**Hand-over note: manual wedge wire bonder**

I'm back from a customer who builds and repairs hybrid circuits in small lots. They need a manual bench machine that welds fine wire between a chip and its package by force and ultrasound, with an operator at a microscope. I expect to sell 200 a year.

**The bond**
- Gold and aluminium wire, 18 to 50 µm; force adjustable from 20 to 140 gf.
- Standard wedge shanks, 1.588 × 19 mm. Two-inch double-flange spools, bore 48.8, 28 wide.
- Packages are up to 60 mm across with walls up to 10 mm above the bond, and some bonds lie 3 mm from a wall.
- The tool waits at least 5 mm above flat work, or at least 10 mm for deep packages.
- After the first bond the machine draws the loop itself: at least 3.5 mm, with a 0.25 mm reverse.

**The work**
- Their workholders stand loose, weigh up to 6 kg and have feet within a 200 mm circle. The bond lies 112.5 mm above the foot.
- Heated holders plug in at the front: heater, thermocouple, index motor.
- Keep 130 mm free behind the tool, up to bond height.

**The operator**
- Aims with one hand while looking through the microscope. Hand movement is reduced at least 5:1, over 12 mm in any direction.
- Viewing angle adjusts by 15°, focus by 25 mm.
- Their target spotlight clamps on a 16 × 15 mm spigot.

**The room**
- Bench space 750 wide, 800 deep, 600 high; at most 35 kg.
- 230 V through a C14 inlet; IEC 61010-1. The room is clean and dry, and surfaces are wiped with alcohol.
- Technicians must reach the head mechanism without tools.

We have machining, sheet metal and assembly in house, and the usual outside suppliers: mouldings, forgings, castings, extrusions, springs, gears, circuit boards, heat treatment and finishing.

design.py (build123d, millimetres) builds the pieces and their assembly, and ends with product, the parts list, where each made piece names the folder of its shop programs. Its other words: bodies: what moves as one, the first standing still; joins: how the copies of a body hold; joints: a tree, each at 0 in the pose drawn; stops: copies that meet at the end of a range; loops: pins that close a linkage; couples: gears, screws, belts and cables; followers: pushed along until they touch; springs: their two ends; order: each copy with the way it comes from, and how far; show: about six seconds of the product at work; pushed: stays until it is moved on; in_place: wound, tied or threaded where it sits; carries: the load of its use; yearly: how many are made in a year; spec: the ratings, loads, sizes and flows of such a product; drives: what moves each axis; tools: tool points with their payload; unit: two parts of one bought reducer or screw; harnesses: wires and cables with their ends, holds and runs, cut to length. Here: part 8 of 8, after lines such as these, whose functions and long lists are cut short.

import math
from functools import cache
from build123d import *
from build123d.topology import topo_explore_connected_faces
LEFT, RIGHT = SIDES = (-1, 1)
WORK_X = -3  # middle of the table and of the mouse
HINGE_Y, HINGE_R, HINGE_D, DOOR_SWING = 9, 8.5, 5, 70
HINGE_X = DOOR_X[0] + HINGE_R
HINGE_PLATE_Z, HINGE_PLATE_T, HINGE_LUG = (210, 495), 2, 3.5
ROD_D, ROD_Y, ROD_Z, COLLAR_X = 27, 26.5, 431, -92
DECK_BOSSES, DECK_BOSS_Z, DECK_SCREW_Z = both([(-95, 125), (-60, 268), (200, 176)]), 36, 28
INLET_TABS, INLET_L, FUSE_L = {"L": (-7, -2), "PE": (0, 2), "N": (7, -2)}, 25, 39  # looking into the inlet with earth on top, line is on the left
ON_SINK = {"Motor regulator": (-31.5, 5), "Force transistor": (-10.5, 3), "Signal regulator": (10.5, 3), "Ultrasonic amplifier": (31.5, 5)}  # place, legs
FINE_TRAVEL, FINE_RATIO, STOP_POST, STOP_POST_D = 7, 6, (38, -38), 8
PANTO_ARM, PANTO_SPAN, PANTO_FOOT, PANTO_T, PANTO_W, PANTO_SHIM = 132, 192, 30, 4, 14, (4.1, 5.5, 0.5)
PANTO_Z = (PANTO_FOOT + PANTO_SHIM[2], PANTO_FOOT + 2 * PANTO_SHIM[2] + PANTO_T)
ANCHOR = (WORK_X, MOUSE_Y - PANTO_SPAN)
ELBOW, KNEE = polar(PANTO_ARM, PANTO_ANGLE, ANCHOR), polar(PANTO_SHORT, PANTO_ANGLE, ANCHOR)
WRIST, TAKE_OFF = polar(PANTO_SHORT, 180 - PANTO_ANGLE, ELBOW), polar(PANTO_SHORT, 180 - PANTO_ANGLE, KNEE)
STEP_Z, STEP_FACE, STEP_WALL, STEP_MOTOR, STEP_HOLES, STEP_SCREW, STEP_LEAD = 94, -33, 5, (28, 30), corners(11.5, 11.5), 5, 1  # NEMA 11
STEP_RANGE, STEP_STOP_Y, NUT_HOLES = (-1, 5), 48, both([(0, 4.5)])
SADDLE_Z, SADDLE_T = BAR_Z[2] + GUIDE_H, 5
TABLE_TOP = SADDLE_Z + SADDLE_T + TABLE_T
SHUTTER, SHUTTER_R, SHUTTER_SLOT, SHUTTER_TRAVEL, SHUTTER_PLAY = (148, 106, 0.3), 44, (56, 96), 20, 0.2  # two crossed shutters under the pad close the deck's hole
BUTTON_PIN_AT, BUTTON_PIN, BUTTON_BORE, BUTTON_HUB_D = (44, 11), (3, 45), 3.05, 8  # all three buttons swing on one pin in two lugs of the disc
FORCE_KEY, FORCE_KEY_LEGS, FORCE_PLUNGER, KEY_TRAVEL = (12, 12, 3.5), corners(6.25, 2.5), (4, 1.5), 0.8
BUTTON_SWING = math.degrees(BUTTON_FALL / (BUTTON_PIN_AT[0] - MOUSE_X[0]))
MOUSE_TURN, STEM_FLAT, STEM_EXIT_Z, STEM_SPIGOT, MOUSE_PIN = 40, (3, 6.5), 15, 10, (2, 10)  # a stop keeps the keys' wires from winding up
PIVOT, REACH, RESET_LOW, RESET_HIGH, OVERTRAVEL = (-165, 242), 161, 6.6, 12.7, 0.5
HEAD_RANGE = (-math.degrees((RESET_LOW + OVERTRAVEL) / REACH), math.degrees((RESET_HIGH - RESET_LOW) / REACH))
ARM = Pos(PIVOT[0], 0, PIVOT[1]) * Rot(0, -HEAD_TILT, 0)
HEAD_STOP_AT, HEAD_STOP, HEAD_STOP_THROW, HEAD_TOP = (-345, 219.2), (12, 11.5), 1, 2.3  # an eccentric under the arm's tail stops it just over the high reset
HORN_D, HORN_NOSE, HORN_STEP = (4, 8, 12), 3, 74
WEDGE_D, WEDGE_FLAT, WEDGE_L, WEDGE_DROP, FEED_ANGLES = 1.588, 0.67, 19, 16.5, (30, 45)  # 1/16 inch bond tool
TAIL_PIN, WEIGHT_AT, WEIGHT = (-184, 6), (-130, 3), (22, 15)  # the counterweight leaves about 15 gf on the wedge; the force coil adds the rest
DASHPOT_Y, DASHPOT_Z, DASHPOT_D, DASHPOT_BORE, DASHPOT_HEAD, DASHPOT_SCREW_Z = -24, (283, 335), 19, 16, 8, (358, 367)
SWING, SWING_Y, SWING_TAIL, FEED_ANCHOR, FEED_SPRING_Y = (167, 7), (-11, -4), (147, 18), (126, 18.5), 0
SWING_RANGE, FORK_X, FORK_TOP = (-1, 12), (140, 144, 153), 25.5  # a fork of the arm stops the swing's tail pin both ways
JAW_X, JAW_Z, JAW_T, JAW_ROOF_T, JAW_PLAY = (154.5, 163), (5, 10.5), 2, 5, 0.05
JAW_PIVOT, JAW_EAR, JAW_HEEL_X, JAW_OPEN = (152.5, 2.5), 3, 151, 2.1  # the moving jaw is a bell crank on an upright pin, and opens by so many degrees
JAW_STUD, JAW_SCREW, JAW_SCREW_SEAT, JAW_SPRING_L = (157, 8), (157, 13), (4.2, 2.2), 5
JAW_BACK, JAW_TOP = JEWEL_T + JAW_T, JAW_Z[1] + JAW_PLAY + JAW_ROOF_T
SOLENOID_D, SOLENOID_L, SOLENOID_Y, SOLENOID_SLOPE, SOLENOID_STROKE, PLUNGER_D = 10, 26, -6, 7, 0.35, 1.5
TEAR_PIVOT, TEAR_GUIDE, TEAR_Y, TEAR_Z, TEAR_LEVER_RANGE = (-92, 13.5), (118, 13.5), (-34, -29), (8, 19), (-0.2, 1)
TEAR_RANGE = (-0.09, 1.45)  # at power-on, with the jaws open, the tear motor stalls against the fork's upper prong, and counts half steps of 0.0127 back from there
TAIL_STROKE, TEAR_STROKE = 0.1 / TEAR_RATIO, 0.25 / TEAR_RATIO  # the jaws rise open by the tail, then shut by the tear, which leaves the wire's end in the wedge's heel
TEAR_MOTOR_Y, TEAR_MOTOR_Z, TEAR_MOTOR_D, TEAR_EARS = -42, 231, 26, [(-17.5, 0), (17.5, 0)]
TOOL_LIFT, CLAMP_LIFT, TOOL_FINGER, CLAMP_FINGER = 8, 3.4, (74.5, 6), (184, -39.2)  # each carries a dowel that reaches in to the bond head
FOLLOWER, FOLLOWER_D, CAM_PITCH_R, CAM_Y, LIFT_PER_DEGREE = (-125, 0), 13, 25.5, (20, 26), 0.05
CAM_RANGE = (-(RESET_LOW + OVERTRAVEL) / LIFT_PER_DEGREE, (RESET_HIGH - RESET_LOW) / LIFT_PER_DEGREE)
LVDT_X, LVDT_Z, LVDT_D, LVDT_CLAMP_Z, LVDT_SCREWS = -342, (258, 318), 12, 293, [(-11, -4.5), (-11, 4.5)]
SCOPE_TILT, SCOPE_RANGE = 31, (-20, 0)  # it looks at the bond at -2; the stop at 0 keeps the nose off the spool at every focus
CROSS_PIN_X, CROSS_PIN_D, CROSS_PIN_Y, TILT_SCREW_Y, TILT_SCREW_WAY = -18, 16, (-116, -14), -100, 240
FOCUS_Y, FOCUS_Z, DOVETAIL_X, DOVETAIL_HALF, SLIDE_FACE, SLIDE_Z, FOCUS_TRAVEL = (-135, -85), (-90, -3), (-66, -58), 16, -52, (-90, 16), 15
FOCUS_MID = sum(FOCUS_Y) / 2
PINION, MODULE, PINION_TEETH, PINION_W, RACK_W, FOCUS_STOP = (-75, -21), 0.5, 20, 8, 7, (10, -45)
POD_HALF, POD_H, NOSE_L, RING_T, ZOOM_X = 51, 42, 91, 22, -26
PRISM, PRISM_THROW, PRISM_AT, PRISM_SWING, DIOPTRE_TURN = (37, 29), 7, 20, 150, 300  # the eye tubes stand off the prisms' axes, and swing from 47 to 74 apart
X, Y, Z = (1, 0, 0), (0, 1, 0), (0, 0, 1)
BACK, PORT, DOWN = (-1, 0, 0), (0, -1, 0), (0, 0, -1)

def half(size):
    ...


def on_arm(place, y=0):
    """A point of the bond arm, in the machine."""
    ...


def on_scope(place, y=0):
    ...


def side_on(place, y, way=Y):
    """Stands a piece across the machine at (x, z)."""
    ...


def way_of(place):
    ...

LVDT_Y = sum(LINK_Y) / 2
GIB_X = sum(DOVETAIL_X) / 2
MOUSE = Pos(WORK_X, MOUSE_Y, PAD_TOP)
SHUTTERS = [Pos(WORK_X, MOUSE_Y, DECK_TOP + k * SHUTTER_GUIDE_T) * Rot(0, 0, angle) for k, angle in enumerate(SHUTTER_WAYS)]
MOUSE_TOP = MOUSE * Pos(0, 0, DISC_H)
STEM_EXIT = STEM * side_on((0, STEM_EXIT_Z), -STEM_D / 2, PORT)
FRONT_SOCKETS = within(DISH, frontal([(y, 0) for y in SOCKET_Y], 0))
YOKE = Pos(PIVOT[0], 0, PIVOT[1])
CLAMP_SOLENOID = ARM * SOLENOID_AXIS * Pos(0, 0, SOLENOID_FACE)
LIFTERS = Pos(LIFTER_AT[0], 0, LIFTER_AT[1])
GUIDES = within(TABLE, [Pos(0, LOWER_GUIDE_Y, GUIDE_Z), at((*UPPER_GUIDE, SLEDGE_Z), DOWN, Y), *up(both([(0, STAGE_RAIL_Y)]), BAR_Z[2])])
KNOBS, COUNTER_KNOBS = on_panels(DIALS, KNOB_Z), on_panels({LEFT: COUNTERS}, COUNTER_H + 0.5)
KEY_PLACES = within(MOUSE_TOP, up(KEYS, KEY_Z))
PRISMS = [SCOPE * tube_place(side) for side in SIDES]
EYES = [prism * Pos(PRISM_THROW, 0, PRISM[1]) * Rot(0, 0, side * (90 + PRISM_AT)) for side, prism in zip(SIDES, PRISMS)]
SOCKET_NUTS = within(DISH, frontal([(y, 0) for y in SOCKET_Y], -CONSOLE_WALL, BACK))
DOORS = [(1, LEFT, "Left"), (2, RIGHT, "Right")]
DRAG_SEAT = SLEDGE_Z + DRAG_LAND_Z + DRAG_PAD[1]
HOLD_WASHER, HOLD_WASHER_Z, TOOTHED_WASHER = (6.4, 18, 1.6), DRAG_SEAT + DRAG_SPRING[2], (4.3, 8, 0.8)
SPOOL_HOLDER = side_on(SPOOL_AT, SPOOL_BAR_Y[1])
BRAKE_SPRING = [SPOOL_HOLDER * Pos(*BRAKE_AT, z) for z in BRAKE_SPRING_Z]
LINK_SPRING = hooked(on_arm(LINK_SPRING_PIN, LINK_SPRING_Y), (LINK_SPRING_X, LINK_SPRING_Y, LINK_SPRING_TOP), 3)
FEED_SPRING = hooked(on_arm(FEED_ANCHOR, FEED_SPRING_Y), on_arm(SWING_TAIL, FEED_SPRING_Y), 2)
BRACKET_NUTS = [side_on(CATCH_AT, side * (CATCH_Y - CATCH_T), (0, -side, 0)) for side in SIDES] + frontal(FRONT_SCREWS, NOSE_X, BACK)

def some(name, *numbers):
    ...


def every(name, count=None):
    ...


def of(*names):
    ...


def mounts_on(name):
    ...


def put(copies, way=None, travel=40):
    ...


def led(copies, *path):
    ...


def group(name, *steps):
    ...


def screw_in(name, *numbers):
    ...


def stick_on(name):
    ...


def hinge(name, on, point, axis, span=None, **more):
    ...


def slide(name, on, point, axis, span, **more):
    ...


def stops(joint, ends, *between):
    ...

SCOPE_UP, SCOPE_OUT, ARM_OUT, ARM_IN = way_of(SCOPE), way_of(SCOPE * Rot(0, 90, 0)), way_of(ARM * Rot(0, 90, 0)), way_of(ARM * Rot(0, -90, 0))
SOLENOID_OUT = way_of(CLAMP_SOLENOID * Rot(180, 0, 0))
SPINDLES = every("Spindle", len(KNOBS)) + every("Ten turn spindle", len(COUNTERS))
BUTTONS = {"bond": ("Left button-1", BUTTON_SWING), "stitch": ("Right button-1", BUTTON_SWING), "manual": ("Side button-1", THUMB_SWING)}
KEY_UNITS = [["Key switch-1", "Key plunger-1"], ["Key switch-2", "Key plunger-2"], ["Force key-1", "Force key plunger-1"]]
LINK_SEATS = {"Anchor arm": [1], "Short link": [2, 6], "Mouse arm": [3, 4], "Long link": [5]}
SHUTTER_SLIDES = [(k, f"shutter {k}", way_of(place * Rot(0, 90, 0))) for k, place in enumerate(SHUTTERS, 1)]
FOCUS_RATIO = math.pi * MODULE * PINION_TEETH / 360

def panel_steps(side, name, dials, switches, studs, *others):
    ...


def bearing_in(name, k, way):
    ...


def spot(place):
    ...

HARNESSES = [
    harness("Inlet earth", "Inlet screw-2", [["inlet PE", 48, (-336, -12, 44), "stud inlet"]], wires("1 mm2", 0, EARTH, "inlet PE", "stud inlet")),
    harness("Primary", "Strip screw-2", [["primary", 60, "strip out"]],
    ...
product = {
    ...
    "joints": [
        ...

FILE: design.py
        hinge("cam roller", "height link", on_arm(FOLLOWER), Y),
        slide("sensor core", "frame", (LVDT_X, LVDT_Y, LVDT_Z[0]), Z, (-8, 9)),
        hinge("bond head", "frame", YOKE.position, PORT, (HEAD_RANGE[0], HEAD_TOP)),
        slide("dashpot", "frame", on_arm(TAIL_PIN, DASHPOT_Y), Z, (-8, 9)),
        slide("tear", "frame", (PIVOT[0], TEAR_MOTOR_Y, TEAR_MOTOR_Z), Z, TEAR_RANGE),
        hinge("tear lever", "bond head", on_arm(TEAR_PIVOT), PORT, TEAR_LEVER_RANGE),
        hinge("clamp swing", "bond head", on_arm(SWING), Y, SWING_RANGE),
        hinge("clamp jaw", "clamp swing", (ARM * Pos(*JAW_PIVOT, JAW_Z[1])).position, way_of(ARM), (0, JAW_OPEN)),
        slide("clamp plunger", "bond head", CLAMP_SOLENOID.position, SOLENOID_OUT, (0, SOLENOID_STROKE)),
        hinge("tool lifter", "frame", LIFTERS.position, PORT, (0, TOOL_LIFT), holds_by=["Lifter disc spring-3", "Tool lifter-1"]),
        hinge("clamp lifter", "frame", LIFTERS.position, PORT, (0, CLAMP_LIFT), holds_by=["Lifter disc spring-1", "Clamp lifter-1"], after={"z cam": CAM_RANGE[1]}),
        hinge("spool", "frame", SPOOL_HOLDER.position, Y, holds_by=["Brake pad-1", "Spool hub-1"]),
        slide("table x", "frame", GUIDES[0].position, X, half(2 * FINE_TRAVEL), after={"table y": 0}),  # x and y move together, within a circle of 14 that the mouse's hole sets
        slide("table y", "table x", GUIDES[1].position, Y, half(2 * FINE_TRAVEL), after={"table x": 0}),
        slide("stepback", "table y", (WORK_X, 0, SADDLE_Z), X, STEP_RANGE),
        hinge("step screw", "table y", (WORK_X, 0, STEP_Z), X),
        hinge("anchor arm", "frame", (*ANCHOR, PANTO_Z[0]), Z),
        hinge("mouse arm", "anchor arm", (*ELBOW, PANTO_Z[1]), Z),
        hinge("short link", "anchor arm", (*KNEE, PANTO_Z[1]), Z),
        hinge("long link", "mouse arm", (*WRIST, PANTO_Z[1]), Z),
        hinge("mouse", "mouse arm", MOUSE.position, Z, half(2 * MOUSE_TURN), lifts_off=True),
        *[slide(name, "frame", SHUTTERS[k - 1].position, way, half(2 * SHUTTER_TRAVEL)) for k, name, way in SHUTTER_SLIDES],
        *[hinge(f"{name} button", "mouse", (MOUSE_TOP * side_on(BUTTON_PIN_AT, 0)).position, PORT, (0, swing)) for name, (_, swing) in BUTTONS.items()],
        *[slide(f"{name} key", "mouse", place.position, DOWN, (0, KEY_TRAVEL)) for name, place in zip(BUTTONS, KEY_PLACES)],
        *[hinge(f"{name.lower()} door", "frame", (HINGE_X, side * HINGE_Y, HINGE_PLATE_Z[0]), (0, 0, side), (0, DOOR_SWING)) for _, side, name in DOORS],
        hinge("microscope tilt", "frame", (CROSS_PIN_X, TILT_SCREW_Y, ROD_Z), Y, SCOPE_RANGE, holds_by=["Tilt cotter-1", "Cross pin-1"]),
        hinge("focus knob", "microscope tilt", on_scope(PINION, FOCUS_MID), PORT, half(2 * FOCUS_TRAVEL / FOCUS_RATIO), holds_by=["Focus wave washer-1", "Focus knob-1"]),
        slide("focus", "microscope tilt", on_scope((GIB_X, PINION[1]), FOCUS_MID), SCOPE_UP, half(2 * FOCUS_TRAVEL)),
        hinge("zoom", "focus", on_scope((ZOOM_X, POD_H)), SCOPE_UP, (-150, 150)),
        *[hinge(f"{name.lower()} eye", "focus", prism.position, [-side * v for v in way_of(prism)], (0, PRISM_SWING), holds_by=[f"Prism housing-{k}", "Pod cover-1"]) for (k, side, name), prism in zip(DOORS, PRISMS)],
        hinge("dioptre", "left eye", EYES[0].position, way_of(EYES[0]), half(DIOPTRE_TURN), holds_by=["Dioptre ring-1", "Prism housing-1"]),
        *[hinge(f"dial {k}", "frame", place.position, way_of(place), half(3600 if "Ten" in spindle else 300)) for k, (place, spindle) in enumerate(zip(KNOBS + COUNTER_KNOBS, SPINDLES), 1)],
    ],
    "stops": [
        *stops("table x", half(2 * FINE_TRAVEL), "Manipulator-1", "Stop post-1"), *stops("table y", half(2 * FINE_TRAVEL), "Manipulator-1", "Stop post-1"), *stops("stepback", STEP_RANGE, "Saddle-1", "Step stop pin-1"),
        *stops("tool lifter", (0, TOOL_LIFT), "Tool lifter-1", "Front cover-1"), *stops("clamp lifter", (0, CLAMP_LIFT), "Lifter stop screw-1", "Catch bracket-1"),
        *stops("mouse", half(2 * MOUSE_TURN), "Mouse stem-1", "Mouse stop pin-1"), *stops("clamp swing", SWING_RANGE, "Clamp tail pin-1", "Bond arm-1"), *stops("bond head", [HEAD_TOP], "Bond arm-1", "Head stop-1"),
        *[stop for name, (copy, swing) in BUTTONS.items() for end, host in ((0, "Mouse shell-1"), (swing, "Mouse disc-1")) for stop in stops(f"{name} button", [end], copy, host)],
        *stops("clamp jaw", [0], "Jewel-2", "Jewel-1"), *stops("clamp plunger", [SOLENOID_STROKE], "Solenoid plunger-1", "Clamp solenoid-1"),
        *[stop for k, name, _ in SHUTTER_SLIDES for stop in stops(name, half(2 * SHUTTER_TRAVEL), f"Shutter-{k}", f"Shutter guide-{k}")],
        *stops("left door", [0], "Striker-1", "Catch magnet-1"), *stops("left door", [DOOR_SWING], "Left door-1", "Upper hinge plate-1"),
        *stops("right door", [0], "Striker-2", "Catch magnet-2"), *stops("right door", [DOOR_SWING], "Right door-1", "Upper hinge plate-1"),
        *stops("microscope tilt", SCOPE_RANGE, "Tilt screw-1", "Cross pin-1"), *stops("focus", half(2 * FOCUS_TRAVEL), "Focus slide-1", "Focus stop screw-1"),
    ],
    "loops": [
        *[{"between": [link, "table y"], "at": [*TAKE_OFF, z + PANTO_T / 2], "axis": list(Z)} for link, z in zip(("long link", "short link"), PANTO_Z)],
    ],
    "couples": [
        {"follows": "z motor", "drive": "z cam", "between": ["Motor pulley-1", "Cam pulley-1"], "belt": "Belt-1"},
        {"follows": "step screw", "drive": "stepback", "ratio": -360 / STEP_LEAD, "between": ["Lead screw-1", "Lead nut-1"], "unit": True},
        {"follows": "focus", "drive": "focus knob", "ratio": FOCUS_RATIO, "between": ["Rack-1", "Pinion-1"]},
    ],
    "followers": [
        {"joint": "height link", "between": ["Follower outer ring-1", "Height cam-1"], "toward": -1},
        {"joint": "sensor core", "between": ["Sensor core-1", "Height link-1"], "toward": -1},
        {"joint": "bond head", "between": ["Contact screw-1", "Contact pin-1", "Tool finger-1"], "toward": -1},
        {"joint": "dashpot", "between": ["Dashpot piston-1", "Dashpot pin-1"], "toward": -1},
        {"joint": "tear lever", "between": ["Tear lever-1", "Tear rod-1", "Clamp finger-1"], "toward": -1},
        {"joint": "clamp swing", "between": ["Clamp tail pin-1", "Tear lever-1"], "toward": -1},
        {"joint": "clamp jaw", "between": ["Moving jaw-1", "Solenoid plunger-1"], "toward": -1},
        *[{"joint": f"{name} key", "between": [plunger, copy], "toward": -1} for (name, (copy, _)), (_, plunger) in zip(BUTTONS.items(), KEY_UNITS)],
        *[{"joint": name, "between": [f"Shutter-{k}", "Mouse stem-1"], "pushed": True} for k, name, _ in SHUTTER_SLIDES],
    ],
    "springs": [
        {"copy": "Link spring-1", "from": ["height link", list(LINK_SPRING[0])], "to": ["frame", list(LINK_SPRING[1])]},
        {"copy": "Feed spring-1", "from": ["bond head", list(FEED_SPRING[0])], "to": ["clamp swing", list(FEED_SPRING[1])]},
        {"copy": "Jaw spring-1", "from": ["clamp jaw", list(on_arm(JAW_STUD, JAW_BACK))], "to": ["clamp swing", list(on_arm(JAW_STUD, JAW_BACK + JAW_SPRING_L))]},
        {"copy": "Drag spring-1", "from": ["frame", [WORK_X, 0, DRAG_SEAT]], "to": ["frame", [WORK_X, 0, HOLD_WASHER_Z]]},
        {"copy": "Brake spring-1", "from": ["frame", spot(BRAKE_SPRING[0])], "to": ["frame", spot(BRAKE_SPRING[1])]},
    ],
    "drives": [
        {"joint": "z cam", "by": ["Servo motor-1", "Servo shaft-1"], "rated": 0.14, "peak": 0.4, "speed": 3000, "brake": False},
        {"joint": "stepback", "by": ["Step motor-1", "Lead screw-1"], "rated": 60, "peak": 90, "speed": 15, "brake": False},
        {"joint": "tear", "by": ["Tear motor-1", "Tear rod-1"], "rated": 25, "peak": 40, "speed": 6, "brake": False},
        {"joint": "clamp plunger", "by": ["Clamp solenoid-1", "Solenoid plunger-1"], "rated": 2.2, "peak": 3.5, "speed": 50, "brake": False},
    ],
    "tools": [{"on": "Wedge-1", "at": list(on_arm((REACH, -WEDGE_DROP))), "payload_kg": 0}, {"on": "Table-1", "at": [WORK_X, 0, TABLE_TOP], "payload_kg": 6}],
    "carries": [{"on": ["Table-1"], "newtons": 60}],
    "order": [
        put("Base-1"), put(every("Foot", 4), DOWN), screw_in("Foot screw"), put(every("Ball unit", 3) + of("Stop post", "Earth stud", "Hold down stud"), Z), put("Stud nut-1", Z, 70),
        group("heat sink", put("Heat sink-1"), put(every("Thermal pad", len(ON_SINK)), BACK), put(of(*ON_SINK), BACK), put(every("Tab bush", len(ON_SINK)), BACK), screw_in("Tab screw")),
        group("logic", put("Logic board-1"), put("@heat sink", Z), screw_in("Sink screw")),
        put("@logic", Z, 80), put(of("Transformer", "Interface board"), Z, 80), screw_in("Transformer bolt"), screw_in("Board screw"),
        put(["Terminal strip-1", *mounts_on("Base"), *mounts_on("Transformer")], Z), screw_in("Strip screw"),
        put(["Mains inlet-1", *every("Fuse holder", 2)], BACK), screw_in("Inlet screw"), put(every("Fuse nut", 2), X, FUSE_L), put("Earth nut-1", Z),
        put(["Guide rail-1", "Guide carriage-1"], Z), screw_in("Lower rail screw"),
        group("cross slide", put("Cross leaf-1"), put("Guide packer-1", Z), put(["Guide rail-2", "Guide carriage-2"], Z), screw_in("Upper carriage screw")), put("@cross slide", Z), screw_in("Lower carriage screw"),
        *[group(name.lower(), put(f"{name}-1"), *[bearing_in("Link", k, Z) for k in seats]) for name, seats in LINK_SEATS.items()],
        group("pantograph", put("@mouse arm"), put("Mouse stop pin-1", Z), put(some("Link shim", 3, 4), DOWN), put("@anchor arm", DOWN), put("@long link", DOWN), put("Link shim-2", Z), put("@short link", Z),
              put(some("Link shim", 6, 7, 8), Z), screw_in("Link screw", 2, 3, 4)),
        put("Link shim-1", Z), put("@pantograph", Z), put("Link shim-5", Z), screw_in("Link screw", 1),
        group("manipulator", put("Manipulator-1"), put([*every("Raceway", 3), "Take off pin-1"], DOWN), put(mounts_on("Manipulator"), Z)),
        put("@manipulator", Z, 60), screw_in("Upper rail screw"), *[put(copy, Z) for copy in of("Drag pad", "Drag spring", "Hold down washer", "Hold down nut")],
        led(of("Step motor", "Lead screw", "Lead nut"), (-3, 0, 0), (0, 0, 40)), screw_in("Step motor screw"),
        group("deck", put("Deck-1"), put(every("Deck insert", len(DECK_BOSSES)), DOWN), *[put(f"{name}-{k}", Z) for k in (1, 2) for name in ("Shutter guide", "Shutter")], put("Mouse pad-1", Z)), put("@deck", Z, 100), screw_in("Deck screw"),
        group("stage", put("Stage bar-1"), *[put([f"Guide rail-{k}", f"Guide carriage-{k}"], Z) for k in (3, 4)], screw_in("Stage rail screw"), put(of("Step stop pin", "Home sensor"), Z), screw_in("Home screw")),
        group("saddle", put("Saddle-1"), put("Home flag-1", DOWN)),
        led(["@stage"], (0, 0, 1), (29, 0, 0), (0, 0, 5.3), (12, 0, 0), (0, 0, 40)), screw_in("Stage bar screw"), put("@saddle", Z), screw_in("Saddle screw"),
        group("table", put("Table-1"), put("Earth tag-1", DOWN)), put("@table", Z), screw_in("Table screw"),
        group("mouse shell", put("Mouse shell-1"), put(some("Mouse insert", 1, 2), DOWN)), group("mouse board", put("Mouse board-1"), *[put(unit, Z) for unit in KEY_UNITS]),
        group("mouse", put("Mouse disc-1"), put("Mouse stem-1", DOWN), put(some("Mouse insert", 3, 4), Z), put("Stem grommet-1", way_of(STEM_EXIT)), put("@mouse board", Z), screw_in("Mouse board screw"),
              *[put(copy, Z) for copy, _ in BUTTONS.values()], put("Button pin-1", Y, 70), put("@mouse shell", Z), screw_in("Mouse screw")), put("@mouse", Z, 60),
        group("console", put("Bezel-1"), put(mounts_on("Bezel"), BACK), put(of("Thermocouple socket", "Heater socket", "Motor socket"), way_of(FRONT_SOCKETS[0])), put(of("Left socket nut", "Middle socket nut", "Right socket nut"), way_of(SOCKET_NUTS[0])),
              *panel_steps(LEFT, "Left panel", [*range(1, 7), *range(12, 16)], (1, 2, 3), range(1, 5), (["Mains switch-1"], True), (every("Bond lamp", 2), False)),
              *panel_steps(RIGHT, "Right panel", range(7, 12), (4, 5), range(5, 9), (["Temperature controller-1"], True))),
        put("@console", Z, 80), led(some("Bezel screw", 1, 2), (0, 0, 40), (-120, 0, 0)), screw_in("Bezel screw", 3, 4), put("Toothed washer-1", Z), screw_in("Panel earth screw"),

        group("column", put("Column-1"), *stick_on("Column")), led(["@column"], (0, 0, 25), (-12, 0, 0), (0, 0, 175)), screw_in("Frame bolt"), put(of("Flange pin", "Yoke pin"), Z), put("Frame-1", Z), screw_in("Flange screw"), *stick_on("Frame"), put("Spring post-1", Y),
        group("horn", put("Horn-1"), put("Horn sleeve-1", ARM_IN)),
        *[group(f"electrode {k}", put(f"Electrode-{2 * k - 1}"), put(f"Tab tape-{k}", ARM_IN)) for k in (1, 2)],
        group("transducer", put("@horn"), put("Bolt sleeve-1", ARM_IN), *[put(copy, ARM_IN) for pair in zip(every("Piezo disc", 4), ("@electrode 1", "Electrode-2", "@electrode 2", "Electrode-4")) for copy in pair], put("Back mass-1", ARM_IN), screw_in("Stack bolt")),
        group("moving jaw", put("Moving jaw-1"), put("Jewel-2", PORT)),
        group("clamp", put("Clamp swing-1"), put("Clamp tail pin-1", Y, 50), put("Fixed jaw-1", Y), put("Jewel-1", Y), put("Wire guide-1", way_of(ARM)), put("Jaw stud-1", Y), screw_in("Jaw screw"),
              put("@moving jaw", Y), put("Jaw pivot-1", way_of(ARM)), put("Jaw spring-1", Y), put("Jaw nut-1", Y), put("Jaw nut-2", Y)),
        group("arm", put("Bond arm-1"), bearing_in("Pivot", 1, PORT), put("Arm spacer-1", Y), bearing_in("Pivot", 2, Y), bearing_in("Clamp", 1, PORT), bearing_in("Clamp", 2, Y), put("Dashpot pin-1", PORT), put("Feed spring pin-1", Y),
              led(["@transducer"], [45 * v for v in ARM_OUT], (0, 40, 0)), screw_in("Sleeve screw"), put("@clamp", ARM_OUT), put("Clamp wheel-1", PORT), screw_in("Swing set screw"), put("Feed spring-1", Y), put("Wedge-1", way_of(ARM * Rot(180, 0, 0))), screw_in("Tool screw"),
              put("Contact nut-1", way_of(ARM)), put("Contact screw-1", way_of(ARM)), put("Weight nut-1", Y), put("Counterweight-1", PORT), screw_in("Weight screw"), put("Solenoid nut-1", Y), put(of("Clamp solenoid", "Solenoid plunger"), way_of(CLAMP_SOLENOID), 32)),
        group("link", put("Height link-1"), bearing_in("Pivot", 3, PORT), put("Link spacer-1", Y), bearing_in("Pivot", 4, Y), bearing_in("Follower", 1, Y), screw_in("Follower screw"), put("Link spring pin-1", Y)),
        group("bond head", put("Yoke-1"), put(of("Tear motor", "Tear rod"), Z), screw_in("Tear motor screw"), put("@arm", Z), put("@link", Z), put(every("Pivot shim", 3), Z), *[put(copy, Z) for copy in every("Pivot disc spring", 2)], put("Pivot shaft-1", Y, 80), screw_in("Shaft set screw"),
              put("Tear lever-1", PORT), put(of("Tear pivot", "Tear guide screw"), PORT)),
        put("@bond head", X, 280), screw_in("Long yoke screw"), screw_in("Yoke screw"), put("Head stop-1", PORT), screw_in("Head stop screw"), put("Contact bush-1", Y), put("Contact pin-1", PORT, 60), screw_in("Terminal screw"), put("Link spring-1", Y),
        group("coil", put("Coil former-1"), put("Force coil-1", [-v for v in way_of(ARM)])), led(["@coil"], [-62 * v for v in way_of(ARM)], (0, -90, 0)),
        group("magnet", put("Magnet pot-1"), put("Force magnet-1", Z), put("Pole piece-1", Z)), led(["@magnet"], (0, 0, -25), (0, -90, 0)), led(every("Pot screw"), (0, 0, 15), (0, -110, 0)),
        group("z drive", put("Drive plate-1"), put("Cam housing-1", PORT), screw_in("Cam housing screw"), bearing_in("Cam", 1, PORT), bearing_in("Cam", 2, Y), put("Cam shaft-1", Y, 80), put("Height cam-1", PORT),
              put(of("Servo motor", "Servo shaft"), PORT), screw_in("Servo screw"), put(of("Cam pulley", "Motor pulley"), Y), screw_in("Cam set screw"), screw_in("Pulley set screw"), {"put": ["Belt-1"], "in_place": "wound"}),
        put(every("Pillar", 3), Y), put("@z drive", Y, 90), screw_in("Pillar screw"),
        group("sensor", put("Sensor clamp-1"), put(of("Height sensor", "Sensor core"), Z, 80), screw_in("Sensor set screw")), put("@sensor", Y, 100), screw_in("Sensor screw"),
        group("dashpot", put("Dashpot bracket-1"), put(of("Dashpot", "Dashpot cylinder", "Dashpot piston", "Dashpot strap"), DOWN)), put("@dashpot", PORT), screw_in("Dashpot screw"),
        group("clamp lifter", put("Clamp lifter-1"), put("Clamp finger-1", Y)), group("tool lifter", put("Tool lifter-1"), put("Tool finger-1", Y)),
        put("Lifter washer-1", PORT), put("Long spacer-1", PORT), put("@clamp lifter", PORT), *[put(copy, PORT) for copy in (*some("Lifter disc spring", 1, 2), "Short spacer-1", *some("Lifter disc spring", 4, 3))],
        put("@tool lifter", PORT, 70), put("Lifter shim-1", PORT), put(of("Lifter stud", "Lifter guide screw"), PORT, 80),
        group("driver", put("Board hanger-1"), put(every("Standoff", 4), Y)), put("@driver", PORT), screw_in("Hanger screw"), put("Driver board-1", PORT), screw_in("Driver screw"),
        put("Earth washer-1", PORT), screw_in("Earth screw"), put(every("Spool spacer", 2), PORT, 20), put("Spool bar-1", X, 80), screw_in("Spool bar screw"),

        group("catch", put("Catch bracket-1"), *[put(f"Bracket nut-{k}", way_of(place), 10) for k, place in enumerate(BRACKET_NUTS, 1)], *[step for k, side, _ in DOORS for step in (put(f"Catch magnet-{k}", (0, side, 0)), screw_in("Magnet screw", k))], put(mounts_on("Catch bracket"), Y)),
        put("@catch", X, 230), screw_in("Bracket screw"), group("lamp post", put("Lamp post-1"), put("Lamp grommet-1", BACK)), led(["@lamp post"], (0, 4, 0), (0, 0, -5), (0, 60, 0)), screw_in("Lamp post screw"), screw_in("Neck set screw"), put("Lifter stop screw-1", PORT, 15), led(["Earth nut-2"], (0, 0, 60), (-100, 0, 0)), put("Earth nut-3", Y, 15),
        *[step for k, side, name in DOORS for step in (put(f"{name} rod-1", (0, side, 0)), put(f"Rod washer-{k}", (0, side, 0)), screw_in("Rod bolt", k))],
        put("Cover stay-1", PORT), screw_in("Stay foot screw"),
        group("front", put("Front cover-1"), put(every("Cover insert", 3), BACK), put("Earth angle-1", BACK), screw_in("Angle screw"), screw_in("Angle earth screw"), put("Angle earth nut-1", Y)), put("@front", X, 170), screw_in("Front screw"), put("Front washer-1", X), screw_in("Front top screw"), put("Stay nut-1", PORT), screw_in("Stay screw"),
        group("spool hub", put("Spool hub-1"), bearing_in("Spool", 1, PORT), bearing_in("Spool", 2, Y), put("Spool O-ring-1", Y)),
        group("spool holder", put("Spool base-1"), put("Spool axle-1", Y), screw_in("Brake screw"), put("Brake spring-1", Y), put("Brake pad-1", Y), put("@spool hub", Y), put("Spool nut-1", Y)), put("@spool holder", Y), screw_in("Spool screw"), put("Wire spool-1", Y, 50),
        group("lower hinge", put("Lower hinge plate-1"), put(every("Hinge peg"), Z)), put("@lower hinge", BACK), screw_in("Lower hinge screw"), group("upper hinge", put("Upper hinge plate-1"), put(every("Plate earth nut", 2), DOWN), put(every("Hinge nut", 2), Z)),
        put("@upper hinge", BACK), screw_in("Upper hinge screw"), screw_in("Plate earth screw"),
        screw_in("Post stud"), put(every("Top post", 2), Z),
        put("Rear cover-1", BACK, 280), screw_in("Cover screw", 1, 2), screw_in("Cover screw", 3, 4),
        *[step for k, side, name in DOORS for step in (
            group(f"{name.lower()} door", put(f"{name} door-1"), put([f"Striker insert-{k}", f"Door insert-{k}"], (0, -side, 0)), put(f"Striker-{k}", (0, -side, 0)), screw_in("Striker screw", k), screw_in("Door earth screw", k)),
            led([f"@{name.lower()} door"], (0, 0, 4.5), (0, side * 130, 0)))],
        put(every("Hinge pin", 2), Z), put("Neck cup-1", Y), put(of("Gooseneck", "Lamp shade", "Lamp reflector", "Lamp glass"), Y),

        put("Cross pin-1", PORT), screw_in("Cross pin screw"),
        group("focus slide", put("Focus slide-1"), put("Rack-1", [-v for v in SCOPE_OUT])), group("pinion", put("Focus shaft-1"), put("Pinion-1", Y)),
        group("focus mount", put("Focus body-1"), put("Gib-1", SCOPE_UP, 100), put("@focus slide", SCOPE_UP, 100), screw_in("Gib screw"), screw_in("Focus stop screw"), put("@pinion", PORT), put("Focus bush-1", PORT, 50),
              put("Focus wave washer-1", PORT), put("Focus knob-1", PORT), screw_in("Knob draw screw"), screw_in("Knob set screw"), put("Focus cap-1", PORT), put("Ring arm-1", SCOPE_OUT), screw_in("Ring arm screw")),
        put("@focus mount", PORT, 200), screw_in("Tilt screw"), put("Tilt cotter-1", [-v for v in SCOPE_UP]), screw_in("Cotter screw"),
        put([*of("Pod cover", "Pod nose", "Zoom knob", "Zoom cap", "Eye tube", "Dioptre ring"), *[copy for name in ("Prism housing", "Eyepiece") for copy in every(name, 2)]], SCOPE_UP, 110),
        put("Pod clip-1", PORT), put("Pod clip-2", Y), *[led([f"Clip screw-{k}"], [-12 * v for v in SCOPE_UP], [120 * v for v in SCOPE_OUT], (150, 0, 0)) for k in (1, 2)],
    ],
    "harnesses": HARNESSES,
    "show": [
        {"move": {"table x": -1, "table y": 4, "focus knob": 60, "left eye": 90, "right eye": 90, "dioptre": 40}, "seconds": 0.8},  # set the microscope, and aim with the mouse
        {"move": {"z cam": -RESET_LOW / LIFT_PER_DEGREE, "bond button": BUTTON_SWING, "left door": 70, "right door": 70}, "seconds": 1.2},  # first bond
        {"move": {"z cam": -40, "clamp plunger": SOLENOID_STROKE, "bond button": 0, "spool": 10}, "seconds": 0.6},  # loop
        {"move": {"stepback": 4, "spool": 20, "tear": TAIL_STROKE}, "seconds": 0.6},
        {"move": {"z cam": -RESET_LOW / LIFT_PER_DEGREE, "clamp plunger": 0}, "seconds": 0.6},  # second bond
        {"move": {"tear": TAIL_STROKE + TEAR_STROKE}, "seconds": 0.4},
        {"move": {"z cam": CAM_RANGE[1], "tear": 0, "stepback": 0}, "seconds": 0.8},  # high reset, and a new tail
        {"move": {"z cam": 0, "table x": 0, "table y": 0, "focus knob": 0, "left eye": 0, "right eye": 0, "dioptre": 0, "left door": 0, "right door": 0}, "seconds": 1.2},
    ],
    "spec": {"size": [700, 680, 530], "grams": 31000, "volts": 230, "watts": 250,
             "mates": [["Horn-1", "bond horn", list(on_arm((REACH, -HORN_D[0] / 2))), list(way_of(ARM * Rot(180, 0, 0)))], ["Wedge-1", "bond tool"]]},
}
